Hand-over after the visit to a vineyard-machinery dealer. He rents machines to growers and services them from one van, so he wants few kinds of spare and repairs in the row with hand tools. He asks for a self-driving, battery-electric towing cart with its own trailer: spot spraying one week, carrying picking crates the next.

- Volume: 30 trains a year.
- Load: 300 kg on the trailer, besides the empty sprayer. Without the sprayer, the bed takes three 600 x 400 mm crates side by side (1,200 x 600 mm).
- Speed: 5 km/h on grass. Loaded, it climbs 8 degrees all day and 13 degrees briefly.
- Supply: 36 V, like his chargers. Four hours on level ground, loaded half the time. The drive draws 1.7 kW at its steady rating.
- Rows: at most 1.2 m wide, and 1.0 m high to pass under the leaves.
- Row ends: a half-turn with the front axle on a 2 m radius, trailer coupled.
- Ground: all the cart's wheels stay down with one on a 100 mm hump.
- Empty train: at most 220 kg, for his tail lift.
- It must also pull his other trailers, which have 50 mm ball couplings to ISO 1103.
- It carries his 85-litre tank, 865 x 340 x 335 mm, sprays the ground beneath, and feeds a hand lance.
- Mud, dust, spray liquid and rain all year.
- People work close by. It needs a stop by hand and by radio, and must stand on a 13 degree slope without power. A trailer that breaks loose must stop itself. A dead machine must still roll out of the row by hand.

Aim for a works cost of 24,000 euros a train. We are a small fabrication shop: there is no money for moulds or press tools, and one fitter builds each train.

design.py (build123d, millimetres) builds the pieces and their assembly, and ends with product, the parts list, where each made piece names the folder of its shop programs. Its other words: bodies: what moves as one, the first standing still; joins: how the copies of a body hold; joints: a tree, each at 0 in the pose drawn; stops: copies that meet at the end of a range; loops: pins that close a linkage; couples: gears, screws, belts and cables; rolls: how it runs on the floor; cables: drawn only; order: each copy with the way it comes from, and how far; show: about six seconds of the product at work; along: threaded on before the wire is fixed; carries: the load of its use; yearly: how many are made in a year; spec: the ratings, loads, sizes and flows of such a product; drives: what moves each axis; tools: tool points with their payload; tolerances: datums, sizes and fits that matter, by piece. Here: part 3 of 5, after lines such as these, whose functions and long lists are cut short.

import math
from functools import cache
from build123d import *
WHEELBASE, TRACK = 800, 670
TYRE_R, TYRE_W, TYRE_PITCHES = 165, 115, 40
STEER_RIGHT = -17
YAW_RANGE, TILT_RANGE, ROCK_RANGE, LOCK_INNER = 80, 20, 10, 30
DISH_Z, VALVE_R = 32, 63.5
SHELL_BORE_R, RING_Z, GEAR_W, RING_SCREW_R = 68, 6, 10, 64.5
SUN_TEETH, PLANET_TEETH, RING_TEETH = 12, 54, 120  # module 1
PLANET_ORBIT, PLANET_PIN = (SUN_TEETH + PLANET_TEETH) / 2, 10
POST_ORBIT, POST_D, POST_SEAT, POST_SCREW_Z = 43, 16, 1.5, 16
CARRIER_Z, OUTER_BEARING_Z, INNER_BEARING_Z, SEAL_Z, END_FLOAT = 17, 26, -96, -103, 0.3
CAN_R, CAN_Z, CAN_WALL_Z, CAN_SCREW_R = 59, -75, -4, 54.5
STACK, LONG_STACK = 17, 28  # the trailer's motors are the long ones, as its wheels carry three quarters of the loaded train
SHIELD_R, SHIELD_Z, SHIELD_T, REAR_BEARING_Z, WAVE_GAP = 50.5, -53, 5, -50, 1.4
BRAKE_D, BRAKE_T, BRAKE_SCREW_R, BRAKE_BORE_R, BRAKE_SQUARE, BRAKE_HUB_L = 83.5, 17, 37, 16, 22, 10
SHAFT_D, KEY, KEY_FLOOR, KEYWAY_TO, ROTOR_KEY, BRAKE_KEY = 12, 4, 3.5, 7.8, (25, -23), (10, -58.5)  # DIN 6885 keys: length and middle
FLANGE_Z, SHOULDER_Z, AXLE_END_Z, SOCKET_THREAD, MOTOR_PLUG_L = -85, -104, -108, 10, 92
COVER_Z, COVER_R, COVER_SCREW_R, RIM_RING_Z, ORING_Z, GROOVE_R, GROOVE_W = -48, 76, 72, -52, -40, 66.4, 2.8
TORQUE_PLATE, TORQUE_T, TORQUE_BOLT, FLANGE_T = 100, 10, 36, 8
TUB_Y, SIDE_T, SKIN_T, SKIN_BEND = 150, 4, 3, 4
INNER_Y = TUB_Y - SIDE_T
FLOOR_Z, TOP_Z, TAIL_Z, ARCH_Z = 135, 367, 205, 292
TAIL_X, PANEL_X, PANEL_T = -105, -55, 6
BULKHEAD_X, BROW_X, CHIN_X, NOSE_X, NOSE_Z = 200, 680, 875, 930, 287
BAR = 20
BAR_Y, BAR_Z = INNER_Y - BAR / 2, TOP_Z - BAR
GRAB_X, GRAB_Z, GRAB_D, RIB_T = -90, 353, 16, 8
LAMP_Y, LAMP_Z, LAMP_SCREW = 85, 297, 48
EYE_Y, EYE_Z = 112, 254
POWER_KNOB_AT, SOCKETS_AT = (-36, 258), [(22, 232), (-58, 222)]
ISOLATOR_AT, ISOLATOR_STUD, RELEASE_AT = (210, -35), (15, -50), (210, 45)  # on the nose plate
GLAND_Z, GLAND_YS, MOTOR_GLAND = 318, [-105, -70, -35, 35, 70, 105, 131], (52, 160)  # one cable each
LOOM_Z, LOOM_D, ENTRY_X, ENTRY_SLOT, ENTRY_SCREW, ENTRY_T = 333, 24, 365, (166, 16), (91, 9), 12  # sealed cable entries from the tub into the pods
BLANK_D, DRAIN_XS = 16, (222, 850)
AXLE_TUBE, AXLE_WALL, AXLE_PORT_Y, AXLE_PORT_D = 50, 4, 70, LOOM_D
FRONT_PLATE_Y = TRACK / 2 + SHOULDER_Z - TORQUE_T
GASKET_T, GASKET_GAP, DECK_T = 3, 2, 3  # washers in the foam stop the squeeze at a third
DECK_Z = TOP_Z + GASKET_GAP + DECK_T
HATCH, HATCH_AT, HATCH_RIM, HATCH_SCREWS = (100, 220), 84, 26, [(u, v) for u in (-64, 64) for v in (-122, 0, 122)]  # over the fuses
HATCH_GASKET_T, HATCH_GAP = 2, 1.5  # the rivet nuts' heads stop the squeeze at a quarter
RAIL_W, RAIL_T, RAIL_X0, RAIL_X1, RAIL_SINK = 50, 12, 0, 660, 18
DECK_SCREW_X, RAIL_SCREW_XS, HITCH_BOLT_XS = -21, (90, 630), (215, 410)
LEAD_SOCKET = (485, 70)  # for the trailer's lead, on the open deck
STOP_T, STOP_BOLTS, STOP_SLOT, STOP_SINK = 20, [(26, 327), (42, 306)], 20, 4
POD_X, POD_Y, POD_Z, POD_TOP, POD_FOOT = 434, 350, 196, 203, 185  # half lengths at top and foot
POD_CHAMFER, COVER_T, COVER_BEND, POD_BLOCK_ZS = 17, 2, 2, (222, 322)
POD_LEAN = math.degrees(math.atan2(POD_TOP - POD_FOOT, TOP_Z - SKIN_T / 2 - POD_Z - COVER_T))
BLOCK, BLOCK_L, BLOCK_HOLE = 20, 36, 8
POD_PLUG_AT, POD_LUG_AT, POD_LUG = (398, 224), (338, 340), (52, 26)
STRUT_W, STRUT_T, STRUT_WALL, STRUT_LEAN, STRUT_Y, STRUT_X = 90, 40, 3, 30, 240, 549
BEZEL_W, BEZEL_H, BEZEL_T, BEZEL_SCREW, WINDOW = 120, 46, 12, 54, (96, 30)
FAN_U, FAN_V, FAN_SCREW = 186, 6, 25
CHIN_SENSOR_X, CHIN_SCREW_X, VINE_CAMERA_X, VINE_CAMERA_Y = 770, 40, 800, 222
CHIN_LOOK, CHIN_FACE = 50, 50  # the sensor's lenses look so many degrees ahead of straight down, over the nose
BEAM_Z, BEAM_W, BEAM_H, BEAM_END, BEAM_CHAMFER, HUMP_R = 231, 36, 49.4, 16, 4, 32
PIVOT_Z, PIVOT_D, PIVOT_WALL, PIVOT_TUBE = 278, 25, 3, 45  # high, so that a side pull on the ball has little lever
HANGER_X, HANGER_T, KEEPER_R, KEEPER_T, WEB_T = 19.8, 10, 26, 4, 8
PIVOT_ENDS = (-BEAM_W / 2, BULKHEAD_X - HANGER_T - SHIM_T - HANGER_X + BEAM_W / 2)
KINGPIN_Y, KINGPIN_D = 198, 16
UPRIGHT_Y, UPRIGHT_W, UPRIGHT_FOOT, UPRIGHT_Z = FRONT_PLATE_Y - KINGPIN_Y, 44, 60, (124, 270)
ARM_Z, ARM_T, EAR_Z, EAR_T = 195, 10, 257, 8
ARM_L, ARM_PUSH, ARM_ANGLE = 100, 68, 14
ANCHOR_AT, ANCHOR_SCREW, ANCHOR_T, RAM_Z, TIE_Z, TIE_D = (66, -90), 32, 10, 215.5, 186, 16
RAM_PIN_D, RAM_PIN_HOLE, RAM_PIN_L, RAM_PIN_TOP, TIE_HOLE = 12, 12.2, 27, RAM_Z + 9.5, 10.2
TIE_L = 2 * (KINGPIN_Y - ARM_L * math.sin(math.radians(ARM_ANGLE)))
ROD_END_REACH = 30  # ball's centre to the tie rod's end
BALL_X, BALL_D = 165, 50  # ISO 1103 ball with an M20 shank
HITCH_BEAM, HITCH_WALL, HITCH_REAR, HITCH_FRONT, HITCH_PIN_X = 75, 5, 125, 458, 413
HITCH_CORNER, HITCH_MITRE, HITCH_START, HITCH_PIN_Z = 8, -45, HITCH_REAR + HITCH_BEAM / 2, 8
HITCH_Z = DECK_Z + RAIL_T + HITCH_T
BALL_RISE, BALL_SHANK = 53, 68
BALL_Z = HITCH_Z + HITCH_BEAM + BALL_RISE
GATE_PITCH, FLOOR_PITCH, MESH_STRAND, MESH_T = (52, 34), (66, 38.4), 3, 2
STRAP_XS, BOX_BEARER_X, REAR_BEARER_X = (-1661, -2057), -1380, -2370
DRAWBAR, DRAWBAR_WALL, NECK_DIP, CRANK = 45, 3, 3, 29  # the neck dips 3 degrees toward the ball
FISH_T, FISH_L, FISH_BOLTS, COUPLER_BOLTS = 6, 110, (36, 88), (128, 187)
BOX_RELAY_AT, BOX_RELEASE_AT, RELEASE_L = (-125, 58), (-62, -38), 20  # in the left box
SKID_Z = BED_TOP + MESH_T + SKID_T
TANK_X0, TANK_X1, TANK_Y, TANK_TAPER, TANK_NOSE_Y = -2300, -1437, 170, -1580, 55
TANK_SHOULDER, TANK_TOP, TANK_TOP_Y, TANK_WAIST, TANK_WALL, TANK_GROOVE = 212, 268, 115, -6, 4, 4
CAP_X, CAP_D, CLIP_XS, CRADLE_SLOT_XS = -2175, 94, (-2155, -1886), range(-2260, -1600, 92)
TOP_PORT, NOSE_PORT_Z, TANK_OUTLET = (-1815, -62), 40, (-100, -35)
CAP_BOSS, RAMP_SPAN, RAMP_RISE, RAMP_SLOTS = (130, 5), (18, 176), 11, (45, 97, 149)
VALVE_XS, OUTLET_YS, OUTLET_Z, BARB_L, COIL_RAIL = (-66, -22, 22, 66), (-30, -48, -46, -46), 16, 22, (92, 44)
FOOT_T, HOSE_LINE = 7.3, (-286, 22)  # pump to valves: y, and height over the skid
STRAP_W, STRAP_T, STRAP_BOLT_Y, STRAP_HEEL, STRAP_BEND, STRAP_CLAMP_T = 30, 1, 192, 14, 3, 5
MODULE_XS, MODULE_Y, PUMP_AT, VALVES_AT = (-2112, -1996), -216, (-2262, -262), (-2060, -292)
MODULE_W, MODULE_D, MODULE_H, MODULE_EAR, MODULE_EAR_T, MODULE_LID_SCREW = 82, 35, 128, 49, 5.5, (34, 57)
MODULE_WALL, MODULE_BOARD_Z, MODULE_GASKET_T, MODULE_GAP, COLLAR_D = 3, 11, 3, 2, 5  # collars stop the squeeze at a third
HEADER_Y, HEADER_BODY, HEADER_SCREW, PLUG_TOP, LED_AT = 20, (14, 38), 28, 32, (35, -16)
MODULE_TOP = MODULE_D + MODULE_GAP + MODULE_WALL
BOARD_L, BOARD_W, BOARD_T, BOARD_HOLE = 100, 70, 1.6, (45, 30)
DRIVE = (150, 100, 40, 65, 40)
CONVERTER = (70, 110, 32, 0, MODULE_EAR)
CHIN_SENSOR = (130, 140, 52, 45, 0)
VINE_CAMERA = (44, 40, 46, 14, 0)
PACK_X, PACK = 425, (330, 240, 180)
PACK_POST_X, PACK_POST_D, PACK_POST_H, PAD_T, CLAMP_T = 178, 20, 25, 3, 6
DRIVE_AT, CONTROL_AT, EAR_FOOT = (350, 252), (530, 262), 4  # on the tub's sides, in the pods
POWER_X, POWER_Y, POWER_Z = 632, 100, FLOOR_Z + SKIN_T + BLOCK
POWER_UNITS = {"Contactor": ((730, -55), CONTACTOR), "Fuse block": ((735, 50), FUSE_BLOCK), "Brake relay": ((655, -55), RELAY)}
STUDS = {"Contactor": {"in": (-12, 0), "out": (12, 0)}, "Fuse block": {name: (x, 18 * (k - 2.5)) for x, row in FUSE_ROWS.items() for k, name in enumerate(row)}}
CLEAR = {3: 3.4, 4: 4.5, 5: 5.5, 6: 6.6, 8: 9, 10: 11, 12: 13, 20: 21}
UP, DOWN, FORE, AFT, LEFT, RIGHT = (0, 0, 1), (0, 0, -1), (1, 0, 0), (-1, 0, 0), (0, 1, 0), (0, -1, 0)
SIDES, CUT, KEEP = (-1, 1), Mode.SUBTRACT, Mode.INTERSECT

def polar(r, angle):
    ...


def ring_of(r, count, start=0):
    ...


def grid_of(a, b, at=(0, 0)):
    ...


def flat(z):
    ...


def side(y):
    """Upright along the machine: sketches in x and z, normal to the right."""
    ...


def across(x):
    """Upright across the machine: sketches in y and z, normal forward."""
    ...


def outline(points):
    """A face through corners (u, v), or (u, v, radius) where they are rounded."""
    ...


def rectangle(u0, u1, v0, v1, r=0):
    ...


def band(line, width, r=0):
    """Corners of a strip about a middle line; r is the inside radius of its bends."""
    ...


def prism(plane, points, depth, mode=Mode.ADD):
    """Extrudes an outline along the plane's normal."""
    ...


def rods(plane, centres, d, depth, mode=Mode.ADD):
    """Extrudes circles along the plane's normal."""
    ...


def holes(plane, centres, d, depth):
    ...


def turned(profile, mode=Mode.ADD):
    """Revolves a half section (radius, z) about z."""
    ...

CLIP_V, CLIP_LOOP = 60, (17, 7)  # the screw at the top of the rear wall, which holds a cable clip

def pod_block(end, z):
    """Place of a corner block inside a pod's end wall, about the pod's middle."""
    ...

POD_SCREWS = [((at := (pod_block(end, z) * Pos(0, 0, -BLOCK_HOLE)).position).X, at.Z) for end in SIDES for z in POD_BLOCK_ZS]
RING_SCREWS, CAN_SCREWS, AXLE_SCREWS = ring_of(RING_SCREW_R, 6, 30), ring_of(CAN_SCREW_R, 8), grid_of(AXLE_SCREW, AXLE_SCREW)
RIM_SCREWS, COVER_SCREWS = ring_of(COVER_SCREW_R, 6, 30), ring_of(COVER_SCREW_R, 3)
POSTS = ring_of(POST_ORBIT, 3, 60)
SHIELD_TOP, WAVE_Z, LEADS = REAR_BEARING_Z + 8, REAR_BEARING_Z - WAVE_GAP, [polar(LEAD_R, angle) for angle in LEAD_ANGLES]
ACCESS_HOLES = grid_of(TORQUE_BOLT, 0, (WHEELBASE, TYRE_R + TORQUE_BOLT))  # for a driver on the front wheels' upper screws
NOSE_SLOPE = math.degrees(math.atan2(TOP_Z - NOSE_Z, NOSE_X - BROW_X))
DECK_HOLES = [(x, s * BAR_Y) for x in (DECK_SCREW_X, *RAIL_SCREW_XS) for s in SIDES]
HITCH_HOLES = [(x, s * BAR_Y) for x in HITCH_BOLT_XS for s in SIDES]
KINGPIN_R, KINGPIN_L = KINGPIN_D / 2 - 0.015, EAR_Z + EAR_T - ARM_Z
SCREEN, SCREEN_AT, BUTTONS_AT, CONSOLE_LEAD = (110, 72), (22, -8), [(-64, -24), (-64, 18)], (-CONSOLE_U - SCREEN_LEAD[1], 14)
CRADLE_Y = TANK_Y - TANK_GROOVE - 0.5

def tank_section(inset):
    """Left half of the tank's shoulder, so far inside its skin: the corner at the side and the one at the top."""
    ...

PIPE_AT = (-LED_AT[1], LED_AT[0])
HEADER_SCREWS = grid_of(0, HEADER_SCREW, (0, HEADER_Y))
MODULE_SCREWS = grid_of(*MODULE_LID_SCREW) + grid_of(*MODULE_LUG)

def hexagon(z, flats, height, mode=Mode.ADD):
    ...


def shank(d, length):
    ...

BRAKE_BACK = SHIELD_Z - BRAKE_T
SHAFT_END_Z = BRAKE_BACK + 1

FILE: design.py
@cache
def make_valve():
    with BuildPart() as valve:
        turned(shank(6, 6.5) + [(3.8, 0), (3.8, 9), (4.5, 9), (4.5, 19, 1.5), (0, 19)])
        hexagon(0, 8, 3)
        holes(flat(-6.5), [(0, 0)], 2.5, 8)
    return valve.part


# ---- Bought: steering actuator, hitch, lamps and controls


@cache
def make_actuator_case():  # from its rear pin along +x
    with BuildPart() as case:
        prism(flat(-9), rectangle(-12, 14, -12, 12, 6), 18)
        prism(across(14), rectangle(-58, 18, -18, 18, 16), 32)
        rods(across(46), [(0, 0)], 33, 154)
        rods(across(46), [(-39, 0)], 36, 70)
        holes(across(60), [(0, 0)], 20.1, 140)
        holes(flat(-9), [(0, 0)], RAM_PIN_D + 0.1, 18)
    return case.part


@cache
def make_actuator_rod():  # from its front pin along -x
    with BuildPart() as rod:
        rods(across(12), [(0, 0)], 20, -162)
        Box(400, 20, 18, mode=KEEP)
        holes(flat(-9), [(0, 0)], RAM_PIN_D + 0.1, 18)
    return rod.part


@cache
def make_tow_ball():
    with BuildPart() as ball:
        turned([(0, -BALL_RISE - BALL_SHANK), (10, -BALL_RISE - BALL_SHANK), (10, -BALL_RISE), (22, -BALL_RISE), (22, 7 - BALL_RISE), (13.5, 14 - BALL_RISE), (13.5, 0), (0, 0)])
        Sphere(BALL_D / 2)
    return ball.part


COUPLER_LIP, COUPLER_Y, JAW_PIN, JAW_BACK, JAW_Y, JAW_LIFT = -13, DRAWBAR / 2 + 3, (-38, 18), -48, 11, 22


@cache
def make_coupler():
    top, room = DRAWBAR / 2 + 3, BALL_D / 2 + 0.1
    with BuildPart() as coupler:
        prism(across(-202), rectangle(-COUPLER_Y, COUPLER_Y, -30, top, 5), 202)
        prism(across(-72), rectangle(-29, 29, -30, 29, 9), 70)
        Sphere(32)
        prism(flat(COUPLER_LIP), [(-120, -COUPLER_Y), (-75, -35), (36, -35, 33), (36, 35, 33), (-75, 35), (-120, COUPLER_Y)], 3)
        prism(side(40), [(-210, -20), (-100, -20), (-75, COUPLER_LIP), (40, COUPLER_LIP), (40, -40), (-210, -40)], 80, CUT)
        prism(across(-202), rectangle(-DRAWBAR / 2, DRAWBAR / 2, -40, DRAWBAR / 2, 2), 135, CUT)
        Sphere(room, mode=CUT)
        prism(across(-69), rectangle(-25.6, 25.6, -40, 25.6, 6), 64, CUT)
        holes(flat(-1), [(-5.5, 0)], 51, -40)
        with Locations((-5.5, 0, 0)):
            Sphere(room + 0.2, mode=CUT)
        holes(side(40), [(-x, 0) for x in COUPLER_BOLTS], CLEAR[10], 80)
        prism(flat(COUPLER_LIP), rectangle(JAW_BACK - 8, -34, -26, 26), 40)  # guide
        prism(flat(COUPLER_LIP), rectangle(JAW_BACK - 0.15, 0.15 - room, -JAW_Y - 0.15, JAW_Y + 0.15), 60, CUT)
        rods(side(30), [JAW_PIN], 8, 60)  # rivet
    return coupler.part


@cache
def make_coupler_jaw():
    """A sprung plunger that keeps the cup's lip under the ball; its handle lifts it clear."""
    face, low, (x, z) = -BALL_D / 2 - 0.1, COUPLER_LIP + 1, JAW_PIN
    with BuildPart() as jaw:
        prism(side(JAW_Y), [(JAW_BACK, low), (face - 7, low), (face, low + 7), (face, 79, 4), (-134, 79, 2), (-134, 74), (-112, 70, 4), (-112, 30), (JAW_BACK, 30)], 2 * JAW_Y)
        prism(side(8), rectangle(-140, JAW_BACK, 29, 75), 16, CUT)
        holes(side(JAW_Y), [(x, 52)], 7, 2 * JAW_Y)
        with BuildSketch(side(JAW_Y)):
            with Locations((x, z - JAW_LIFT / 2)):
                SlotCenterToCenter(JAW_LIFT - 0.1, 8.1, rotation=90)
        extrude(amount=2 * JAW_Y, mode=CUT)
    return jaw.part


@cache
def make_lamp():
    with BuildPart() as lamp:
        prism(flat(0), rectangle(-57, 57, -15, 15, 12), 4)
        prism(flat(4), rectangle(-43, 43, -14, 14, 8), 17)
        fillet(lamp.edges().group_by(Axis.Z)[-1], 6)
        holes(flat(0), grid_of(LAMP_SCREW, 0), CLEAR[4], 4)
        rods(flat(0), [(0, 0)], 6.8, -PANEL_T - 1)  # the lead's sleeve
    return lamp.part


@cache
def make_power_knob():
    with BuildPart() as knob:
        turned([(0, -22), (11, -22), (11, 0), (17, 0), (17, 5), (12, 12), (0, 12)])
        prism(flat(12), rectangle(-16, 16, -3.5, 3.5, 3), 14)
    return knob.part


@cache
def make_isolator():
    with BuildPart() as isolator:
        turned([(0, -34), (28, -34, 3), (28, 0), (11, 0), (11, 16), (6, 16), (6, 7), (8.5, 7), (8.5, 2), (0, 2)])
        prism(flat(7), rectangle(-2, 2, -8.5, 8.5), 9, CUT)  # the bayonet's way in
        rods(flat(0), grid_of(0, ISOLATOR_STUD[0]), 8, ISOLATOR_STUD[1])
    return isolator.part


@cache
def make_isolator_key():
    with BuildPart() as key:
        rods(flat(2), [(0, 0)], 12, 20)
        prism(side(3), rectangle(-22, 22, 20, 36, 5), 6)
        rods(across(-8), [(0, 5.5)], 3, 16)  # bayonet pin: the key comes out only when turned to off
    return key.part


@cache
def make_release_switch():
    with BuildPart() as switch:
        turned([(0, -RELEASE_L), (8, -RELEASE_L), (8, 0), (10.5, 0), (10.5, 5, 1), (0, 5)])
        prism(flat(5), rectangle(-4, 4, -1, 1), -4, CUT)
    return switch.part


@cache
def make_socket():
    with BuildPart() as socket:
        turned([(0, -18), (8, -18), (8, 0), (12, 0), (12, 3), (10, 3), (10, 14), (8, 16), (0, 16)])
    return socket.part


@cache
def make_lead_socket():  # its cone is shallow enough for the plug to tip off sideways
    with BuildPart() as socket:
        turned([(0, -18), (8, -18), (8, 0), (12, 0), (12, 3), (10, 3), (6, 11), (0, 11)])
    return socket.part


@cache
def make_lead_plug():
    with BuildPart() as plug:
        turned([(10, 3), (12, 3), (12, 20), (9, 24), (9, 34), (5.5, 42), (0, 42), (0, 11), (6, 11)])
    return plug.part


@cache
def make_stop_body():
    with BuildPart() as body:
        turned([(0, -13), (11, -13), (11, 0), (14.75, 0), (14.75, 11, 1), (9.17, 11), (9.17, 5), (0, 5)])
    return body.part


@cache
def make_stop_head():
    with BuildPart() as head:
        turned([(0, 10.2), (9.02, 10.2), (9.02, 20), (20, 20, 1.5), (20, 39, 9.5), (0, 39)])
    return head.part


@cache
def make_stop_contacts():
    with BuildPart() as contacts:
        prism(flat(-13), rectangle(-14.75, 14.75, -14.75, 14.75, 2), -6)
        for s in SIDES:
            prism(flat(-19), rectangle(s * 0.2, s * 9.8, -19, 19), -28)
    return contacts.part


@cache
def make_screen():
    with BuildPart() as screen:
        prism(flat(0), rectangle(-SCREEN[0] / 2, SCREEN[0] / 2, -SCREEN[1] / 2, SCREEN[1] / 2, 4), 6)
        prism(flat(6), rectangle(-48, 48, -29, 29, 1), -0.8, CUT)
        prism(flat(0), rectangle(-44.7, 44.7, -25.7, 25.7, 3), -9)
    return screen.part


@cache
def make_push_button():
    with BuildPart() as button:
        turned([(0, -12), (6, -12), (6, 0), (7.5, 0), (7.5, 2), (5, 2), (5, 3.5), (0, 4)])
    return button.part


@cache
def make_stereo_camera():
    with BuildPart() as camera:
        prism(flat(0), rectangle(-60, 60, -19, 19, 5), -3)
        prism(flat(0), rectangle(-49, 49, -19, 19, 5), -26)
        rods(flat(0), grid_of(32, 0) + [(0, 0)], 16, 1.5)
        holes(flat(0), grid_of(BEZEL_SCREW, 0), CLEAR[3], -3)
    return camera.part


@cache
def make_camera_glass():
    with BuildPart() as glass:
        prism(flat(0), rectangle(-WINDOW[0] / 2 - 2.3, WINDOW[0] / 2 + 2.3, -WINDOW[1] / 2 - 2.3, WINDOW[1] / 2 + 2.3, 5), 2)
    return glass.part


@cache
def make_fan():
    with BuildPart() as fan:
        prism(flat(0), rectangle(-30, 30, -30, 30, 4), -25)
        holes(flat(0), [(0, 0)], 57, -25)
        rods(flat(-2), [(0, 0)], 26, -23)
        with Locations((0, 0, -23.5)):
            with PolarLocations(20, 4, 45):
                Box(20, 4, 3)
        with Locations((0, 0, -11)):
            with PolarLocations(19.5, 7):
                Box(15, 14, 1, rotation=(40, 0, 0))
        holes(flat(0), grid_of(FAN_SCREW, FAN_SCREW), 4, -25)
    return fan.part


@cache
def make_flat_antenna():
    with BuildPart() as antenna:
        turned([(0, -20), (8, -20), (8, 0), (33, 0), (33, 8, 2), (20, 11), (0, 12)])
    return antenna.part


@cache
def make_mast_antenna():
    with BuildPart() as antenna:
        turned([(0, -20), (8, -20), (8, 0), (33, 0), (33, 24), (44, 27), (44, 37, 3), (0, 40)])
    return antenna.part


@cache
def make_cable_clip():
    with BuildPart() as clip:
        prism(flat(0), rectangle(-7, 16, -6, 6, 2), 1.5)
        prism(side(6), rectangle(10, 24, 0, 14, 6.9), 12)
        holes(side(6), [CLIP_LOOP], 11, 12)
        holes(flat(0), [(0, 0)], CLEAR[5], 1.5)
    return clip.part


@cache
def make_header():
    with BuildPart() as header:
        prism(flat(0), rectangle(-12, 12, -HEADER_SCREW - 6, HEADER_SCREW + 6, 5), 3)
        prism(flat(3), rectangle(-9, 9, -21, 21, 3), 12)
        prism(flat(0), rectangle(-10.5, 10.5, -22.5, 22.5, 3), 0.8, CUT)
        with BuildSketch(flat(-MODULE_WALL)):
            RectangleRounded(*HEADER_BODY, 2)
        extrude(amount=MODULE_WALL + 1)
        holes(flat(0), grid_of(0, HEADER_SCREW), CLEAR[3], 3)
    return header.part


@cache
def make_header_gasket():  # squeezed by a fifth
    with BuildPart() as gasket:
        with BuildSketch(flat(-0.2)):
            RectangleRounded(20.4, 44.4, 3)
            RectangleRounded(HEADER_BODY[0] + 0.8, HEADER_BODY[1] + 0.8, 2, mode=CUT)
        extrude(amount=1)
    return gasket.part


@cache
def make_module_plug():
    with BuildPart() as plug:
        prism(flat(4), rectangle(-12, 12, -23.5, 23.5, 4), PLUG_TOP - 4)
        prism(flat(4), rectangle(-9, 9, -21, 21, 3), 11, CUT)
        prism(flat(8), rectangle(-15, -11, -6, 6), 20)  # latch
    return plug.part


@cache
def make_light_pipe():
    with BuildPart() as pipe:
        turned([(0, -24), (1.5, -24), (1.5, 0), (2.4, 0), (2.4, 1), (0, 1.5)])
    return pipe.part


# ---- Bought: electrical units, with M4 threads in their base or ears for M4 screws

UNIT_THREAD = 10


def unit(size, fins=0, ears=False, plain=0):
    length, width, height, a, b = size
    prism(flat(0), rectangle(-length / 2, length / 2, -width / 2, width / 2, 5), height)
    for k in range(fins):
        y = (k + 0.5 - fins / 2) * (width - 12) / fins
        if abs(y) >= plain:  # a plain strip along the middle takes the plugs
            prism(flat(height), rectangle(-length, length, y - 2.5, y + 2.5), -8, CUT)
    for x, y in grid_of(a, b) if ears else ():
        u, v = (sorted((p - math.copysign(7, p), 2 * p if p else 7)) for p in (x, y))
        prism(flat(EAR_FOOT), rectangle(*u, *v, 3), height, CUT)
    holes(flat(0), grid_of(a, b), CLEAR[4] if ears else 4, UNIT_THREAD)


@cache
def make_unit(size, fins=0, ears=False, plain=0, studs=None):
    with BuildPart() as box:
        unit(size, fins, ears, plain)
        if studs:
            rods(flat(size[2]), STUDS[studs].values(), 8, 10)
    return box.part


@cache
def make_ground_sensor():
    length, width, height, screw, _ = CHIN_SENSOR
    down, ahead = polar(1, CHIN_LOOK)
    face = Plane((length / 2 - down * CHIN_FACE / 2, 0, height - ahead * CHIN_FACE / 2), x_dir=LEFT, z_dir=(ahead, 0, down))
    with BuildPart() as sensor:
        prism(flat(0), rectangle(-length / 2, length / 2, -width / 2, width / 2, 8), height)
        holes(flat(0), grid_of(0, screw, (CHIN_SCREW_X, 0)), 4, UNIT_THREAD)
        chamfer(sensor.edges().group_by(Axis.Z)[-1], 4)
        prism(face, rectangle(-width, width, -CHIN_FACE, CHIN_FACE), height, CUT)
        rods(face, grid_of(36, 0), 26, 3)
    return sensor.part


@cache
def make_vine_camera():
    with BuildPart() as camera:
        unit(VINE_CAMERA)
        rods(side(-VINE_CAMERA[1] / 2), [(0, 26)], 24, 12)
    return camera.part


@cache
def make_battery():
    with BuildPart() as pack:
        prism(flat(0), rectangle(-PACK[0] / 2, PACK[0] / 2, -PACK[1] / 2, PACK[1] / 2, 10), PACK[2])
        rods(flat(PACK[2]), grid_of(0, 70, (135, 0)), 16, 10)
    return pack.part


# ---- Bought: trailer fittings and sprayer


@cache
def make_mesh(length, width, pitch):
    """Expanded steel, sheared to size, with a diamond at its middle."""
    a, b = pitch
    shrink = 1 - MESH_STRAND * math.hypot(a, b) / (a * b)
    x_max, y_max = length / 2 - MESH_STRAND, width / 2 - MESH_STRAND
    openings = []
    for i in range(-int(length / a) - 1, int(length / a) + 2):
        for j in range(-int(width / b) - 1, int(width / b) + 2):
            x, y, dx, dy = i * a / 2, j * b / 2, shrink * a / 2, shrink * b / 2
            if (i + j) % 2 == 0 and abs(x) + dx <= x_max and abs(y) + dy <= y_max:
                openings.append(Wire.make_polygon([(x - dx, y), (x, y - dy), (x + dx, y), (x, y + dy)]))
            elif (i + j) % 2 == 0 and abs(x) + dx <= x_max and abs(y) <= y_max:
                openings.append(Wire.make_polygon([(x - dx, y), (x + dx, y), (x, y - math.copysign(dy, y))]))
    with BuildPart() as mesh:
        extrude(Face(outline(rectangle(-length / 2, length / 2, -width / 2, width / 2)).outer_wire(), openings), MESH_T, dir=UP)
    return mesh.part


@cache
def make_lashing_eye():
    with BuildPart() as eye:
        prism(flat(0), rectangle(-24, 24, -9, 9, 8), 3)
        prism(side(3), band([(-14, 2), (-9, 17), (9, 17), (14, 2)], 5, 3), 6)
    return eye.part


@cache
def make_reflector():
    with BuildPart() as reflector:
        prism(flat(0), rectangle(-60, 60, -9, 9, 3), 4)
        for x in range(-48, 49, 16):
            prism(flat(4), rectangle(x - 2, x + 2, -9, 9), -1.5, CUT)
    return reflector.part


def tank_body(inset):
    shoulder = tank_section(inset)
    waist = CRADLE_Y - SKIN_T - 0.5 - max(inset - TANK_GROOVE, 0)
    half = [(waist, SKID_Z + max(inset - TANK_GROOVE, 0), 12), (waist, TANK_WAIST - 3), (TANK_Y - inset, TANK_WAIST + 5), (*shoulder[0], 3), (*shoulder[1], 3)]
    return [(-p[0], *p[1:]) for p in half[::-1]] + half


@cache
def make_tank():
    x0, x1 = TANK_X0, TANK_X1
    with BuildPart() as tank:
        prism(across(x0), tank_body(0), x1 - x0)
        for x in STRAP_XS:
            prism(across(x - STRAP_W / 2 - 3), rectangle(-2 * TANK_Y, 2 * TANK_Y, SKID_Z - 1, 2 * TANK_TOP), STRAP_W + 6, CUT)
            prism(across(x - STRAP_W / 2 - 3), tank_body(TANK_GROOVE), STRAP_W + 6)
        prism(flat(SKID_Z), [(x0, -TANK_Y + 22, 10), (x0 + 24, -TANK_Y - 2), (TANK_TAPER - 5, -TANK_Y - 2), (x1, -TANK_NOSE_Y, 20), (x1, TANK_NOSE_Y, 20), (TANK_TAPER - 5, TANK_Y + 2), (x0 + 24, TANK_Y + 2), (x0, TANK_Y - 22, 10)], 400, KEEP)
        prism(side(2 * TANK_Y), [(x0 - 1, TANK_SHOULDER - 6), (x0 + 58, TANK_TOP + 1), (x0 - 1, TANK_TOP + 1)], 4 * TANK_Y, CUT)
        prism(side(2 * TANK_Y), [(TANK_TAPER - 5, TANK_TOP + 1), (x1 + 1, TANK_TOP - 22), (x1 + 1, TANK_TOP + 1)], 4 * TANK_Y, CUT)
        prism(side(2 * TANK_Y), [(x1 - 90, SKID_Z - 1), (x1 + 1, SKID_Z - 1), (x1 + 1, 15)], 4 * TANK_Y, CUT)
        rods(flat(TANK_TOP), [(CAP_X, 0)], *CAP_BOSS)
        rods(flat(TANK_TOP - 5), [(CAP_X, 0)], CAP_D, 27)
        rods(across(x0 + 1), [TANK_OUTLET], 13, -21)
    with BuildPart() as room:
        w = TANK_GROOVE + TANK_WALL
        prism(across(x0 + w), tank_body(w), x1 - x0 - 2 * w)
        prism(flat(SKID_Z), [(x0, -TANK_Y + 32), (x0 + 30, -TANK_Y), (TANK_TAPER - 18, -TANK_Y), (x1, 1.5 * w - TANK_NOSE_Y), (x1, TANK_NOSE_Y - 1.5 * w), (TANK_TAPER - 18, TANK_Y), (x0 + 30, TANK_Y), (x0, TANK_Y - 32)], 400, KEEP)
        prism(side(2 * TANK_Y), [(x0, SKID_Z), (x1 - 96, SKID_Z), (x1, 24), (x1, TANK_TOP - 28), (TANK_TAPER - 30, TANK_TOP), (x0 + 66, TANK_TOP), (x0, TANK_SHOULDER - 14)], 4 * TANK_Y, KEEP)
        rods(flat(TANK_TOP - 20), [(CAP_X, 0)], CAP_D - 10, 50)
        rods(flat(TANK_TOP - 20), [TOP_PORT], 21, 50)
        rods(across(x1 - 20), [(0, NOSE_PORT_Z)], 21, 30)
        rods(across(x0 + 20), [TANK_OUTLET], 9, -50)
    with BuildPart() as hollow:
        add(tank.part)
        add(room.part, mode=CUT)
    return hollow.part


@cache
def make_tank_cap():
    with BuildPart() as cap:
        r = CAP_D / 2
        turned([(r, CAP_BOSS[1] + 1), (r + 5, CAP_BOSS[1] + 1), (r + 5, 27, 3), (0, 29), (0, 22), (r, 22)])
        with Locations((0, 0, 15)):
            with PolarLocations(r + 5, 16):
                Box(4, 7, 18)
    return cap.part


@cache
def make_hose_elbow(barbs=(34,)):
    """With a barb each way it is a tee."""
    with BuildPart() as elbow:
        turned([(0, -9), (10.5, -9), (10.5, 0), (22, 0), (22, 5), (11, 7), (11, 24, 4), (0, 24)])
        for reach in barbs:
            rods(across(0), [(0, 14)], 13, reach)
            holes(across(0), [(0, 14)], 9, reach)
        holes(flat(-9), [(0, 0)], 10 if len(barbs) == 1 else 3, 26)
    return elbow.part


@cache
def make_nozzle():
    with BuildPart() as nozzle:
        turned([(0, -38), (4, -38), (7, -34), (7, -12), (8, -12), (8, 0), (11, 0), (11, OUTLET_Z + 8, 3), (0, OUTLET_Z + 8)])
        rods(across(0), [(0, OUTLET_Z)], 9, -BARB_L)
        holes(across(0), [(0, OUTLET_Z)], 6, -BARB_L)
        turned([(0, -38), (0.8, -38), (0.8, -36), (4, -32), (4, OUTLET_Z + 4), (0, OUTLET_Z + 4)], CUT)
    return nozzle.part


@cache
def make_lance_clip():
    with BuildPart() as clip:
        prism(flat(0), rectangle(-10, 10, -26, 26, 4), 5)
        prism(across(-8), rectangle(-14, 14, 4, 24, 6), 16)
        holes(across(-8), [(0, 16)], 16, 16)
        prism(across(-8), rectangle(-6, 6, 16, 25), 16, CUT)
    return clip.part


PUMP_INLET_Z = 105


@cache
def make_pump():
    with BuildPart() as pump:
        prism(flat(0), rectangle(-48, 48, -50, 50, 6), FOOT_T)
        prism(flat(FOOT_T), rectangle(-35, 35, -20, 20), 12)
        rods(across(-72), [(0, 42)], 62, 84)
        prism(across(12), rectangle(-35, 35, 9, 79, 14), 42)
        rods(across(54), [(HOSE_LINE[0] - PUMP_AT[1], HOSE_LINE[1])], 13, 14)
        rods(flat(79), [(33, 0)], 34, 50)
        rods(across(33), [(0, PUMP_INLET_Z)], 13, -35)
        holes(flat(0), grid_of(40, 42), CLEAR[4], FOOT_T)
    return pump.part


@cache
def make_valve_block():
    with BuildPart() as block:
        prism(flat(0), rectangle(-106, 106, -16, 16, 4), FOOT_T)
        prism(flat(FOOT_T), rectangle(-88, 88, -16, 16, 3), 24)
        rods(across(-93), [(HOSE_LINE[0] - VALVES_AT[1], HOSE_LINE[1])], 13, 186)  # inlet behind, relief valve's outlet ahead
        for x, y in zip(VALVE_XS, OUTLET_YS):
            prism(flat(FOOT_T + 24), rectangle(x - 15, x + 15, -14, 14, 4), 25)
            rods(side(-16), [(x, OUTLET_Z)], 13, -y - 10)
            if x < 0:  # barbs point aft to the nozzles, and couplings up, clear of the side gate
                rods(across(x), [(y, OUTLET_Z)], 9, -BARB_L)
            else:
                rods(flat(OUTLET_Z - 8), [(x, y)], 19, 36)
        rods(across(VALVE_XS[0]), [(0, COIL_RAIL[1])], 12, COIL_RAIL[0] - VALVE_XS[0])  # wiring duct through the coils, ending in a gland
        holes(flat(0), grid_of(98, 0), CLEAR[4], FOOT_T)
    return block.part


# ---- Where each copy stands, on which body, and the order in which it goes in

PLACES, BODIES, JOINS, ORDER, JOINTS, COUPLES, DRIVES = {}, {"frame": []}, [], [], [], [], []


def spot(at, way=UP, x=None):
    """A place at a point whose z points this way."""
    return Location(Plane(at, x_dir=x, z_dir=way))


def listed(vector):
    return [round(v, 4) for v in Vector(vector)]


class Bench:
    """A sub-assembly: its pieces are placed in its own frame, one step after the other."""

    def __init__(self, name, body, frame=Location()):
        self.name, self.body, self.frame, self.steps = name, body, frame, []

    def point(self, at):
        return listed((self.frame * Pos(at)).position)

    def way(self, way):
        return listed((self.frame * Pos(way)).position - self.frame.position)

    def copy(self, piece, at=Location(), body=None, **joins):
        PLACES.setdefault(piece, []).append(self.frame * at)
        name = f"{piece}-{len(PLACES[piece])}"
        BODIES.setdefault(body or self.body, []).append(name)
        JOINS.extend([name, other, kind] for kind, others in joins.items() for other in ([others] if isinstance(others, str) else others))
        return name

    def step(self, names, way, travel):
        self.steps.append({"put": names, "from": self.way(way), "travel": travel} if self.steps else {"put": names})

    def then(self, *moves):
        """Adds straight moves to the way out of the last step."""
        step = self.steps[-1]
        step["path"] = [listed(Vector(step.pop("from")) * step.pop("travel")), *map(self.way, moves)]

    def on(self, *points, body=None):
        return [(body or self.body, Vector(self.point(at))) for at in points]

    def put(self, piece, at=Location(), way=UP, travel=80, body=None, **joins):
        self.step([name := self.copy(piece, at, body, **joins)], way, travel)
        return name

    def fasten(self, piece, plane, points, travel=30, body=None, **joins):
        """Screws, nuts or fittings that come in along the plane's normal."""
        names = [self.copy(piece, Location(plane) * Pos(*p), body, **joins) for p in points]
        self.step(names, plane.z_dir, travel)
        return names

    def take(self, other, way, travel):
        ORDER.append({"group": other.name, "steps": other.steps})
        self.step(["@" + other.name], way, travel)

    def bearing(self, size, z, way, inner_body, outer_body, shaft=(), seat=()):
        """A ball bearing, pressed on its shaft or into its seat."""
        self.step([self.copy(f"Bearing {size} inner ring", Pos(0, 0, z), inner_body, press=shaft), self.copy(f"Bearing {size} outer ring", Pos(0, 0, z), outer_body, press=seat)], way, 100)

    def gland(self, plane, points, wall):
        self.fasten("Cable gland", plane, points, 25)
        self.fasten("Panel nut M16", turned_over(plane.offset(-wall)), [(u, -v) for u, v in points], 12)

    def hinge(self, name, on, at, axis, **more):
        JOINTS.append({"name": name, "type": "hinge", "on": on, "moves": name, "at": self.point(at), "axis": self.way(axis), **more})


def turned_over(plane):
    return Plane(plane.origin, x_dir=plane.x_dir, z_dir=-plane.z_dir)


def under(z):
    return turned_over(flat(z))


def flipped(points):
    """The same points, as a plane that is turned over sees them."""
    return [(u, -v) for u, v in points]


def outward(s, y):
    """A side plane whose normal points away from the middle, and a map of (x, z) onto it."""
    return (side(-y), list) if s < 0 else (turned_over(side(y)), flipped)


HUBS, TYRES, AXLE_END = {}, {}, spot((0, 0, AXLE_END_Z), DOWN, FORE)
MOTORS = {  # by tyre; at the wheel, the motor's torque x 10 x 0.95, less where the drive limits the current
    "Turf tyre": (("Stator stack", "Stator winding", "Magnet ring"), STACK, {"rated": 25, "peak": 55, "speed": 720}),
    "Knobbly tyre": (("Long stator stack", "Long stator winding", "Long magnet ring"), LONG_STACK, {"rated": 42, "peak": 99, "speed": 600}),
}


def hub_motor(name, fixed, frame, s, tyre_piece):
    """Builds one motor wheel; s is 1 on the left, -1 on the right."""
    wheel, rotor = f"{name} wheel", f"{name} rotor"
    (stack, winding, magnet_ring), length, rating = MOTORS[tyre_piece]
    core = Bench(f"{name} motor", fixed, frame)
    housing = core.put("Motor housing")
    stator = [core.copy(stack, glue=housing), core.copy(winding)]
    core.step(stator, DOWN, 75)
    spool = Bench(f"{name} spool", rotor, frame)  # all of it goes on from the plain end, as the sun is wider than the shaft
    shaft = spool.put("Sun shaft")
    spool.bearing(6001, CAN_WALL_Z, DOWN, rotor, fixed, shaft=shaft)
    spool.put("Rotor key", spot((KEY_FLOOR, 0, ROTOR_KEY[1]), FORE, UP), FORE, 10)
    hub = spool.put("Rotor hub", way=DOWN, travel=70, press=shaft)
    magnets = spool.put(magnet_ring, way=DOWN, travel=60, glue=hub)
    spool.bearing(6001, REAR_BEARING_Z, DOWN, rotor, fixed, shaft=shaft)
    spool.put("Brake key", spot((KEY_FLOOR, 0, BRAKE_KEY[1]), FORE, UP), FORE, 10)
    spool.put("Encoder magnet", Pos(0, 0, SHAFT_END_Z), DOWN, 10, glue=shaft)
    core.take(spool, DOWN, 100)
    end = Bench(f"{name} shield", fixed, frame)
    shield = end.put("Bearing shield", press=housing)
    end.fasten("Lead sleeve", under(SHIELD_Z + SHIELD_T + 0.25), LEADS, 10, press=shield)
    end.put("Wave washer", Pos(0, 0, WAVE_Z), UP, 15)
    core.take(end, DOWN, 45)
    core.put("Brake hub", way=DOWN, travel=30, body=rotor, press=shaft)
    brake = core.copy("Brake body")
    core.step([brake, core.copy("Brake disc", body=rotor)], DOWN, 35)
    core.fasten("Cap screw M3x20", under(BRAKE_BACK + 3), flipped(ring_of(BRAKE_SCREW_R, 3, 60)), 35)
    core.put("Encoder", way=DOWN, travel=15, glue=brake)
    core.put("Stub axle", way=DOWN, travel=15)
    core.fasten("Cap screw M4x20", under(FLANGE_Z), CAN_SCREWS, 50)
    core.put("Motor socket", AXLE_END, DOWN, 20)
    planets = [core.copy("Planet", Pos(*at), f"{name} planet {k + 1}") for k, at in enumerate(ring_of(PLANET_ORBIT, 3))]
    core.step(planets, UP, 30)
    core.put("Planet carrier", travel=30)
    core.fasten("Cap screw M5x20", flat(POST_SCREW_Z), POSTS, 50)

    whole = Bench(f"{name} hub", wheel, frame)
    shell = whole.put("Hub shell")
    whole.bearing(6203, OUTER_BEARING_Z, DOWN, fixed, wheel, seat=shell)
    ring = whole.put("Ring gear", way=DOWN, travel=70)
    whole.fasten("Black cap screw M3x16", under(RING_Z), RING_SCREWS, 70)  # at 3 kN each they hold 170 N m, warm or cold
    whole.fasten("Valve", flat(DISH_Z), [(VALVE_R, 0)])
    whole.take(core, DOWN, 130)  # the carrier's stub finds its bearing before the teeth meet
    lid = Bench(f"{name} cover", wheel, frame)
    cover = lid.put("Hub cover")
    lid.bearing(6812, INNER_BEARING_Z, UP, fixed, wheel, seat=cover)
    lid.put("Shaft seal", Pos(0, 0, SEAL_Z), DOWN, 15, press=cover)
    lid.put("O-ring", Pos(0, 0, ORING_Z), UP, 15)
    whole.take(lid, DOWN, 110)
    whole.fasten("Cap screw M3x10", under(COVER_Z), COVER_SCREWS, 100)
    TYRES[wheel] = whole.put(tyre_piece, way=DOWN, travel=190, press=shell)
    whole.put("Rim ring", way=DOWN, travel=100)
    whole.fasten("Cap screw M4x20", under(RIM_RING_Z), RIM_SCREWS, 100)

    axis = (0, 0, s)
    whole.hinge(wheel, fixed, (0, 0, 0), axis)
    whole.hinge(rotor, fixed, (0, 0, 0), axis)
    for k, at in enumerate(ring_of(PLANET_ORBIT, 3)):
        whole.hinge(f"{name} planet {k + 1}", fixed, (*at, 0), axis)
        COUPLES.append({"follows": f"{name} planet {k + 1}", "drive": wheel, "ratio": RING_TEETH / PLANET_TEETH, "between": [planets[k], ring], "unit": True})
    COUPLES.append({"follows": rotor, "drive": f"{name} planet 1", "ratio": -PLANET_TEETH / SUN_TEETH, "between": [shaft, planets[0]], "unit": True})
    DRIVES.append({"joint": wheel, "by": [stator[0], magnets], **rating, "brake": True})
    HUBS[name] = whole, fixed, length
    return whole


def screw_on_axle(bench, name):
    """Screws a motor wheel's axle to its plate, and plugs its cable in."""
    hub, fixed, _ = HUBS[name]
    at = bench.frame.inverse() * hub.frame
    bench.fasten("Axle screw", Plane(at * Location(under(SHOULDER_Z - TORQUE_T))), AXLE_SCREWS, 70, fixed)
    bench.fasten("Motor plug", Plane(at * AXLE_END), [(0, 0)], 50, fixed)  # its coupling nut is tightened by hand


def bolt_on_wheel(bench, name, y, x, z, s, tyre_piece, valve):
    """A motor wheel on its torque plate, which four screws hold on a flange whose outer face is at y."""
    frame = bench.frame * spot((x, s * (y + TORQUE_T - SHOULDER_Z), z), (0, s, 0), valve)
    hub = hub_motor(name, bench.body, frame, s, tyre_piece)
    hub.put("Torque plate", Location(under(SHOULDER_Z)), DOWN, 50, bench.body)
    screw_on_axle(hub, name)
    bench.take(hub, (0, s, 0), 120)
    plane, seen = outward(-s, FLANGE_T - y)
    bench.fasten("Cap screw M8x20", plane, seen(grid_of(TORQUE_BOLT, TORQUE_BOLT, (x, z))), 25)


# The tub's weldment
tub = Bench("tub", "frame")
belly = tub.put("Belly")
axle_tube = tub.copy("Front axle tube", Pos(WHEELBASE, 0, TYRE_R) * Rot(0, 0, 90))
walls = {s: tub.put("Side plate", Pos(0, s * (TUB_Y - SIDE_T / 2), 0), (0, s, 0), weld=belly) for s in SIDES}
tub.step([axle_tube], LEFT, 450)
JOINS.extend([axle_tube, wall, "weld"] for wall in walls.values())
both_walls = list(walls.values())
for s in SIDES:
    tub.put("Axle flange", spot((WHEELBASE, s * (FRONT_PLATE_Y - FLANGE_T), TYRE_R), (0, s, 0), FORE), (0, s, 0), 30, weld=axle_tube)
    tub.put("Battery post", Pos(PACK_X + s * PACK_POST_X, 0, FLOOR_Z + SKIN_T), UP, 250, weld=belly)
    tub.put("Corner block", Pos(POWER_X - BLOCK_HOLE, s * POWER_Y, POWER_Z - BLOCK / 2) * Rot(0, 90, 0), UP, 250, weld=belly)
rear_hanger = tub.put("Rear hanger", Pos(-HANGER_X - HANGER_T, 0, 0), UP, 200, weld=both_walls)
tub.put("Front hanger", Pos(BULKHEAD_X - HANGER_T, 0, 0), UP, 200, weld=[belly, *both_walls])
top_bars = [tub.put("Top bar", Pos(0, s * BAR_Y, BAR_Z), UP, 40, weld=walls[s]) for s in SIDES]
for x in (BULKHEAD_X + 2, BROW_X - BAR / 2):
    tub.put("Cross bar", Pos(x, 0, BAR_Z + BAR / 2), UP, 40, weld=top_bars)
NOSE = Pos(BROW_X, 0, TOP_Z) * Rot(0, NOSE_SLOPE, 0)
nose_plate = tub.put("Nose plate", NOSE, UP, 100, weld=both_walls)

panel = tub.put("Tail panel", Pos(PANEL_X - PANEL_T, 0, 0), AFT, 80, weld=both_walls)
rib = tub.put("Tail rib", way=AFT, weld=panel)
tub.put("Hanger web", weld=[rear_hanger, panel])
for s in SIDES:
    tub.put("Grab bar", Pos(GRAB_X, 0, GRAB_Z) * Rot(0, 0, 90 - 90 * s), UP, 40, weld=[walls[s], rib])
shelves = {}
for s, name in ((-1, "Right pod frame"), (1, "Left pod frame")):
    pod_place = Pos(POD_X, 0, 0) * Rot(0, 0, 90 - 90 * s)
    pod = tub.put(name, pod_place, (0, s, 0), 100, weld=walls[s])
    shelves[s] = tub.put("Strut shelf", Pos(STRUT_X, 0, TOP_Z - SKIN_T) * Rot(0, 0, 90 - 90 * s), (0, s, 0), 220, weld=[pod, walls[s]])
    wall_at = POD_X + POD_FOOT + (POD_LUG_AT[1] - POD_Z - COVER_T) * math.tan(math.radians(POD_LEAN)) + SKIN_T / 2
    tub.put("Pod lug", Pos(wall_at, s * POD_LUG_AT[0], POD_LUG_AT[1]), FORE, 30, weld=pod)
    for end in SIDES:
        for z in POD_BLOCK_ZS:
            tub.put("Corner block", pod_place * pod_block(end, z), (0, s, 0), 40, weld=pod)

rover = Bench("rover", "frame")
rover.take(tub, UP, 0)
rover.fasten("Snap bush", flat(TYRE_R + AXLE_TUBE / 2), grid_of(0, AXLE_PORT_Y, (WHEELBASE, 0)), 30, press=axle_tube)  # barbs hold all snap bushes
rover.then((-250, 0, 0), (0, 0, 200))
for s in SIDES:
    rover.gland(turned_over(across(BULKHEAD_X)), flipped([(y, GLAND_Z) for y in GLAND_YS if s * y > 0]), SKIN_T)
    rover.then((60, -25 * s, 0), (0, 0, 100))
rover.gland(turned_over(across(BULKHEAD_X)), grid_of(MOTOR_GLAND[0], 0, (0, -MOTOR_GLAND[1])), SKIN_T)
rover.then((60, 0, 0), (0, 0, 250))

# Rear axle: it is built whole on the bench, where a driver reaches every screw, and lifted in
beam = Bench("rear axle", "rocker")
beam_bar = beam.put("Rear beam", Pos(0, 0, BEAM_Z))
pivot_tube = beam.put("Pivot tube", spot((0, 0, PIVOT_Z), FORE), FORE, 50, weld=beam_bar)
for s, x in zip(SIDES, PIVOT_ENDS):
    beam.put("Pivot bush", spot((x, 0, PIVOT_Z), (s, 0, 0)), (s, 0, 0), 25, press=pivot_tube)
    beam.fasten("Kingpin bush", Plane((0, 0, BEAM_Z + s * BEAM_H / 2), x_dir=FORE, z_dir=(0, 0, s)), grid_of(0, KINGPIN_Y), 25, press=beam_bar)
ANCHOR_Z = BEAM_Z - BEAM_H / 2
anchor = Bench("anchor", "rocker")
anchor.put("Actuator pin", Pos(*ANCHOR_AT, RAM_PIN_TOP), UP, 20, weld=anchor.put("Actuator anchor", Pos(0, ANCHOR_AT[1], ANCHOR_Z)))
beam.take(anchor, DOWN, 40)
beam.fasten("Cap screw M8x25", under(ANCHOR_Z - ANCHOR_T), flipped(grid_of(0, ANCHOR_SCREW, (0, ANCHOR_AT[1]))))
rover.hinge("rocker", "frame", (0, 0, PIVOT_Z), FORE, range=[-ROCK_RANGE, ROCK_RANGE])


def arm_point(s, steer, r):
    """A pin on the steering arm of that side, seen from above."""
    x, y = polar(r, steer - s * ARM_ANGLE)
    return Vector(x, y + s * KINGPIN_Y)


def other_steer(s, steer):
    """The angle that the tie rod gives the other knuckle when the one on side s is steered."""
    span = arm_point(s, steer, ARM_L) - Vector(0, -s * KINGPIN_Y)
    opening = math.degrees(math.acos((ARM_L**2 + span.length**2 - TIE_L**2) / (2 * ARM_L * span.length)))
    return math.degrees(math.atan2(span.Y, span.X)) - s * opening - s * ARM_ANGLE


def heading(a, b):
    return Rot(0, 0, math.degrees(math.atan2(b.Y - a.Y, b.X - a.X)))


def ram_length(steer_left):
    return (arm_point(1, steer_left, ARM_PUSH) - Vector(ANCHOR_AT)).length


STEER = {-1: STEER_RIGHT, 1: other_steer(-1, STEER_RIGHT)}
LOCK_OUTER = other_steer(-1, LOCK_INNER)
NAMES = {-1: "right", 1: "left"}
for s in SIDES:
    name, turn = f"{NAMES[s]} knuckle", Rot(0, 0, 90 - 90 * s)
    knuckle = Bench(name, name, Pos(0, s * KINGPIN_Y, 0) * Rot(0, 0, STEER[s]))
    upright = knuckle.put("Upright", turn * Pos(0, UPRIGHT_Y, 0))
    knuckle.put("Kingpin ear", turn * Pos(0, 0, EAR_Z), (0, -s, 0), 30, weld=upright)
    arm = knuckle.put("Steering arm", Pos(0, 0, ARM_Z + ARM_T / 2) * Rot(90 - 90 * s, 0, 0), (0, -s, 0), 30, weld=upright)
    if s > 0:
        knuckle.put("Actuator pin", Pos(*polar(ARM_PUSH, -ARM_ANGLE), RAM_PIN_TOP), UP, 20, weld=arm)
    hub = hub_motor(f"rear {NAMES[s]}", name, knuckle.frame * spot((0, s * (TRACK / 2 - KINGPIN_Y), TYRE_R), (0, s, 0), UP), s, "Turf tyre")
    knuckle.take(hub, (0, s, 0), 120)
    screw_on_axle(knuckle, f"rear {NAMES[s]}")
    beam.take(knuckle, (0, s, 0), 200)
    beam.put("Kingpin", Pos(0, s * KINGPIN_Y, EAR_Z + EAR_T), UP, 85, name)
    beam.fasten("Set screw M5x8", Plane(knuckle.frame * turn * spot((KINGPIN_R + 8, 0, EAR_Z + EAR_T / 2), FORE)), [(0, 0)], 15, name)
    beam.hinge(name, "rocker", (0, s * KINGPIN_Y, BEAM_Z), UP)

tie_ends = {s: arm_point(s, STEER[s], ARM_L) + Vector(0, 0, TIE_Z) for s in SIDES}
tie = Bench("tie rod", "tie rod", Pos((tie_ends[1] + tie_ends[-1]) / 2) * heading(tie_ends[-1], tie_ends[1]))
tie.put("Tie rod")
for s in SIDES:
    end = Rot(0, 0, 90 - 90 * s) * Pos(TIE_L / 2, 0, 0)
    rod_end = Bench(f"{NAMES[s]} rod end", "tie rod", tie.frame * end)
    lying = spot((0, 0, 0), FORE, LEFT)
    rod_end.step([rod_end.copy("Rod end eye", lying), rod_end.copy("Rod end ball", lying, f"{NAMES[s]} knuckle")], UP, 0)
    rod_end.put("Thin nut M10", spot((-ROD_END_REACH, 0, 0), FORE, LEFT), AFT, 30)
    tie.take(rod_end, (s, 0, 0), 30)
    tie.put("Washer M10", end * Pos(0, 0, 7), UP, 10, f"{NAMES[s]} knuckle")
beam.take(tie, DOWN, 100)
for s in SIDES:
    beam.put("Cap screw M10x40", spot(tie_ends[s] - Vector(0, 0, 7), DOWN), DOWN, 50, f"{NAMES[s]} knuckle")
    beam.put("Lock nut M10", Pos(tie_ends[s].X, tie_ends[s].Y, ARM_Z + ARM_T), UP, 25, f"{NAMES[s]} knuckle")
rover.hinge("tie rod", "left knuckle", tie_ends[1], UP)

ram_ends = Vector(*ANCHOR_AT, RAM_Z), arm_point(1, STEER[1], ARM_PUSH) + Vector(0, 0, RAM_Z)
ram = [beam.copy(piece, Pos(at) * heading(*ram_ends), body) for piece, at, body in zip(("Actuator case", "Actuator rod"), ram_ends, ("actuator", "steering"))]
beam.step(ram, UP, 20)
beam.then((70, 0, 0), (0, 0, -170))
for end, body in zip(ram_ends, ("rocker", "left knuckle")):
    beam.put("Large washer", Pos(end.X, end.Y, RAM_PIN_TOP), UP, 20, body)
    beam.put("Button screw M6x10", Pos(end.X, end.Y, RAM_PIN_TOP + 1.6), UP, 20, body)
rover.hinge("actuator", "rocker", ram_ends[0], UP)
STRAIGHT, RAM_RANGE = ram_length(0) - ram_length(STEER[1]), [round(ram_length(a) - ram_length(STEER[1]), 1) for a in (-LOCK_INNER, LOCK_OUTER)]
JOINTS.append({"name": "steering", "type": "slide", "on": "actuator", "moves": "steering", "at": listed(ram_ends[1]), "axis": listed((ram_ends[1] - ram_ends[0]).normalized()), "range": RAM_RANGE})
DRIVES.append({"joint": "steering", "by": ram, "rated": 1500, "peak": 2000, "speed": 35, "brake": True})  # it has no brake: its screw locks itself
LOOPS = [{"between": ["tie rod", "right knuckle"], "at": listed(tie_ends[-1]), "axis": UP}, {"between": ["steering", "left knuckle"], "at": listed(ram_ends[1]), "axis": UP}]

buffers = []
for s, piece in zip(SIDES, ("Stop block", "Left stop block")):
    y = s * (TUB_Y + STOP_T / 2)
    rover.put(piece, Pos(0, y, 0), (0, s, 0), 60)
    plane, seen = outward(s, TUB_Y + STOP_T - STOP_SINK)
    rover.fasten("Bolt M8x35", plane, seen(STOP_BOLTS), 45)
    plane, seen = outward(-s, -INNER_Y)
    rover.fasten("Lock nut M8", plane, seen(STOP_BOLTS), 20)
    buffers.append(rover.put("Buffer", spot((0, y, ARCH_Z), DOWN), DOWN, 40))
rover.take(beam, DOWN, 240)
rover.put("Pivot shim", spot((BULKHEAD_X - HANGER_T, 0, PIVOT_Z), AFT), UP, 130)
pin = Bench("pivot", "frame", spot((BULKHEAD_X + SKIN_T, 0, PIVOT_Z), FORE, LEFT))
pin.put("Pivot keeper", travel=20, weld=pin.put("Pivot pin"))
rover.take(pin, FORE, 260)
rover.then((0, 0, 130))
rover.fasten("Cap screw M5x20", across(BULKHEAD_X + SKIN_T + KEEPER_T), grid_of(KEEPER_R, 0, (0, PIVOT_Z)))

for s in SIDES:
    bolt_on_wheel(rover, f"front {NAMES[s]}", FRONT_PLATE_Y, WHEELBASE, TYRE_R, s, "Turf tyre", UP)
    plane, seen = outward(s, TUB_Y)
    rover.fasten("Access plug", plane, seen(ACCESS_HOLES), 15)
    rover.then((0, 0, 200))
rover.fasten("Drain", under(FLOOR_Z), [(x, 0) for x in DRAIN_XS], 15)

# Tail fittings
TAIL, BEHIND_TAIL = turned_over(across(PANEL_X - PANEL_T)), across(PANEL_X)
rover.fasten("Lamp", TAIL, flipped(grid_of(LAMP_Y, 0, (0, LAMP_Z))), 60)
rover.fasten("Button screw M4x10", TAIL.offset(4), flipped([(s * LAMP_Y + k * LAMP_SCREW, LAMP_Z) for s in SIDES for k in SIDES]), 60)
for s in SIDES:
    rover.put("Eye bolt", Location(TAIL) * Pos(s * EYE_Y, -EYE_Z) * Rot(0, 0, 90), AFT, 70)
rover.fasten("Nut M10", BEHIND_TAIL, grid_of(EYE_Y, 0, (0, EYE_Z)), 14)
for piece, nut, points in (("Power knob", "Panel nut M22", [POWER_KNOB_AT]), ("Socket", "Panel nut M16", SOCKETS_AT)):
    rover.fasten(piece, TAIL, flipped(points), 70)
    rover.fasten(nut, BEHIND_TAIL, points, 17)
    rover.then((0, 0, -120))

# Nose fittings: the isolator's studs lie in the dry, next to the fuses
NOSE_FACE, ISOLATOR = Plane(NOSE), NOSE * Pos(*ISOLATOR_AT, -SKIN_T)
rover.put("Isolator", ISOLATOR, -NOSE_FACE.z_dir, 22)
rover.then((-400, 0, 0), (0, 0, 200))
rover.fasten("Panel nut M22", NOSE_FACE, [ISOLATOR_AT])
rover.put("Isolator key", ISOLATOR, NOSE_FACE.z_dir, 30)
rover.steps[-1]["turn"] = {"at": listed(ISOLATOR.position), "axis": listed(NOSE_FACE.z_dir), "angle": 90}
rover.fasten("Release switch", NOSE_FACE, [RELEASE_AT])
rover.fasten("Panel nut M16", turned_over(NOSE_FACE.offset(-SKIN_T)), flipped([RELEASE_AT]), 22)
rover.then((-400, 0, 0), (0, 0, 200))


def mount_unit(bench, piece, plane, at, size, screw, wall, travel=100):
    """A unit on a plate, screwed from the plate's far side."""
    name = bench.put(piece, Location(plane) * Pos(*at), plane.z_dir, travel)
    bench.fasten(screw, turned_over(plane.offset(-wall)), flipped(grid_of(*size[3:], at)), 20)
    return name


MODULES = {}


def mount_module(bench, name, place, way, travel, screw_plane, screws):
    """Builds a sealed module, screws it on and plugs it in."""
    module = MODULES[name] = Bench(f"{name} module", bench.body, bench.frame * place)
    module.put("Module box")
    module.put("Controller board", Pos(0, 0, MODULE_BOARD_Z) * Rot(0, 0, 90), UP, 40)
    module.fasten("Tapping screw", flat(MODULE_BOARD_Z + BOARD_T), grid_of(*BOARD_HOLE[::-1]), 40)
    module.put("Module gasket", Pos(0, 0, MODULE_D), UP, 15)
    lid = module.put("Module lid", Pos(0, 0, MODULE_D + MODULE_GAP), UP, 15)
    module.fasten("Light pipe", flat(MODULE_TOP), [PIPE_AT], glue=lid)
    header = [module.copy(piece, Pos(0, HEADER_Y, MODULE_TOP)) for piece in ("Header", "Header gasket")]
    module.step(header, UP, 15)
    module.fasten("Tapping screw", flat(MODULE_TOP + 3), HEADER_SCREWS, 25)
    module.fasten("Tapping screw", flat(MODULE_TOP), MODULE_SCREWS, 15)
    bench.take(module, way, travel)
    bench.fasten("Cap screw M4x10", screw_plane.offset(MODULE_EAR_T), screws, 140)
    bench.fasten("Module plug", Plane(place).offset(MODULE_TOP), [(0, HEADER_Y)], 15, press=header[0])  # a thumb latch holds it


# Drives, controller and battery; whatever is in a pod unscrews from the pod's side
for s in SIDES:
    plane, seen = outward(s, TUB_Y)
    for piece, at, size in [("Dual drive", DRIVE_AT, DRIVE)] + [("Converter", CONTROL_AT, CONVERTER)] * (s > 0):
        rover.fasten(piece, plane, seen([at]), 220)
        rover.fasten("Cap screw M4x8", plane.offset(EAR_FOOT), seen(grid_of(*size[3:], at)), 220)
    if s < 0:
        mount_module(rover, "rover", Location(plane) * Pos(*CONTROL_AT) * Rot(0, 0, -90), RIGHT, 220, plane, grid_of(0, MODULE_EAR, CONTROL_AT))
    rover.fasten(f"{NAMES[s].title()} cable entry", plane, seen([(ENTRY_X, LOOM_Z)]), 220)
    rover.fasten("Cap screw M4x16", plane.offset(ENTRY_T), seen(grid_of(*ENTRY_SCREW, (ENTRY_X, LOOM_Z))), 220)
    rover.fasten("Pod plug", flat(TOP_Z), [(POD_PLUG_AT[0], s * POD_PLUG_AT[1])], 15)
power = Bench("power plate", "frame")
power.put("Power plate", Pos(0, 0, POWER_Z))
for piece, (at, size) in POWER_UNITS.items():
    mount_unit(power, piece, flat(POWER_Z + SKIN_T), at, size, "Cap screw M4x12", SKIN_T)
rover.take(power, UP, 20)
rover.then((-200, 0, 0), (0, 0, 220))
rover.fasten("Cap screw M5x14", flat(POWER_Z + SKIN_T), grid_of(0, POWER_Y, (POWER_X, 0)))
PACK_TOP = FLOOR_Z + SKIN_T + PAD_T + PACK[2]
rover.put("Battery pad", Pos(PACK_X, 0, FLOOR_Z + SKIN_T), UP, 250, glue=belly)
rover.put("Battery", Pos(PACK_X, 0, PACK_TOP - PACK[2]), UP, 250)
rover.fasten("Stud M8x190", flat(FLOOR_Z + SKIN_T + PACK_POST_H + 190 - 15), grid_of(PACK_POST_X, 0, (PACK_X, 0)), 230)
rover.put("Battery clamp", Pos(PACK_X, 0, PACK_TOP))
rover.fasten("Lock nut M8", flat(PACK_TOP + CLAMP_T), grid_of(PACK_POST_X, 0, (PACK_X, 0)), 50)

HATCH_FACE = Plane(NOSE * Pos(HATCH_AT, 0, 0))
rover.fasten("Closed rivet nut", HATCH_FACE, HATCH_SCREWS, crimp=nose_plate)
rover.fasten("Hatch gasket", HATCH_FACE, [(0, 0)])
rover.fasten("Hatch", HATCH_FACE.offset(HATCH_GAP), [(0, 0)])
rover.fasten("Black button screw M6x20", HATCH_FACE.offset(HATCH_GAP + SKIN_T), HATCH_SCREWS)

# Deck and hitch
rover.put("Deck gasket", Pos(0, 0, TOP_Z), UP, 20)
rover.fasten("Washer M10", flat(TOP_Z), DECK_HOLES + HITCH_HOLES, 20)
deck = Bench("deck", "frame")
deck.put("Deck", Pos(0, 0, DECK_Z))
deck.fasten("Lead socket", flat(DECK_Z), [LEAD_SOCKET])
deck.fasten("Panel nut M16", under(DECK_Z - DECK_T), flipped([LEAD_SOCKET]))
rover.take(deck, UP, 60)
rover.fasten("Black cap screw M8x20", flat(DECK_Z), grid_of(0, BAR_Y, (DECK_SCREW_X, 0)))
rover.fasten("Deck rail", flat(DECK_Z), grid_of(0, BAR_Y))
rover.fasten("Countersunk screw M8x35", flat(DECK_Z + RAIL_T), [(x, s * BAR_Y) for x in RAIL_SCREW_XS for s in SIDES], 45)
hitch = Bench("hitch", "frame")
hitch_plate = hitch.put("Hitch plate", Pos(0, 0, HITCH_Z))
hitch.put("Hitch beam", Pos(HITCH_START, 0, HITCH_Z + HITCH_BEAM / 2), weld=hitch_plate)
ball = hitch.put("Tow ball", Pos(BALL_X, 0, BALL_Z))
hitch.put("Lock nut M20", spot((BALL_X, 0, BALL_Z - BALL_RISE - HITCH_WALL), DOWN, FORE), DOWN, BALL_SHANK)
hitch.put("Hitch spacer", Pos(HITCH_PIN_X, 0, HITCH_Z + HITCH_BEAM / 2 + HITCH_PIN_Z) * Rot(90, 0, 0), FORE, 70)
hitch.put("Bolt M12x90", spot((HITCH_PIN_X, -HITCH_BEAM / 2, HITCH_Z + HITCH_BEAM / 2 + HITCH_PIN_Z), RIGHT, FORE), RIGHT, 220)
hitch.put("Lock nut M12", spot((HITCH_PIN_X, HITCH_BEAM / 2, HITCH_Z + HITCH_BEAM / 2 + HITCH_PIN_Z), LEFT, FORE), LEFT, 130)
rover.take(hitch, UP, 60)
rover.fasten("Bolt M10x40", flat(HITCH_Z), HITCH_HOLES, 50)
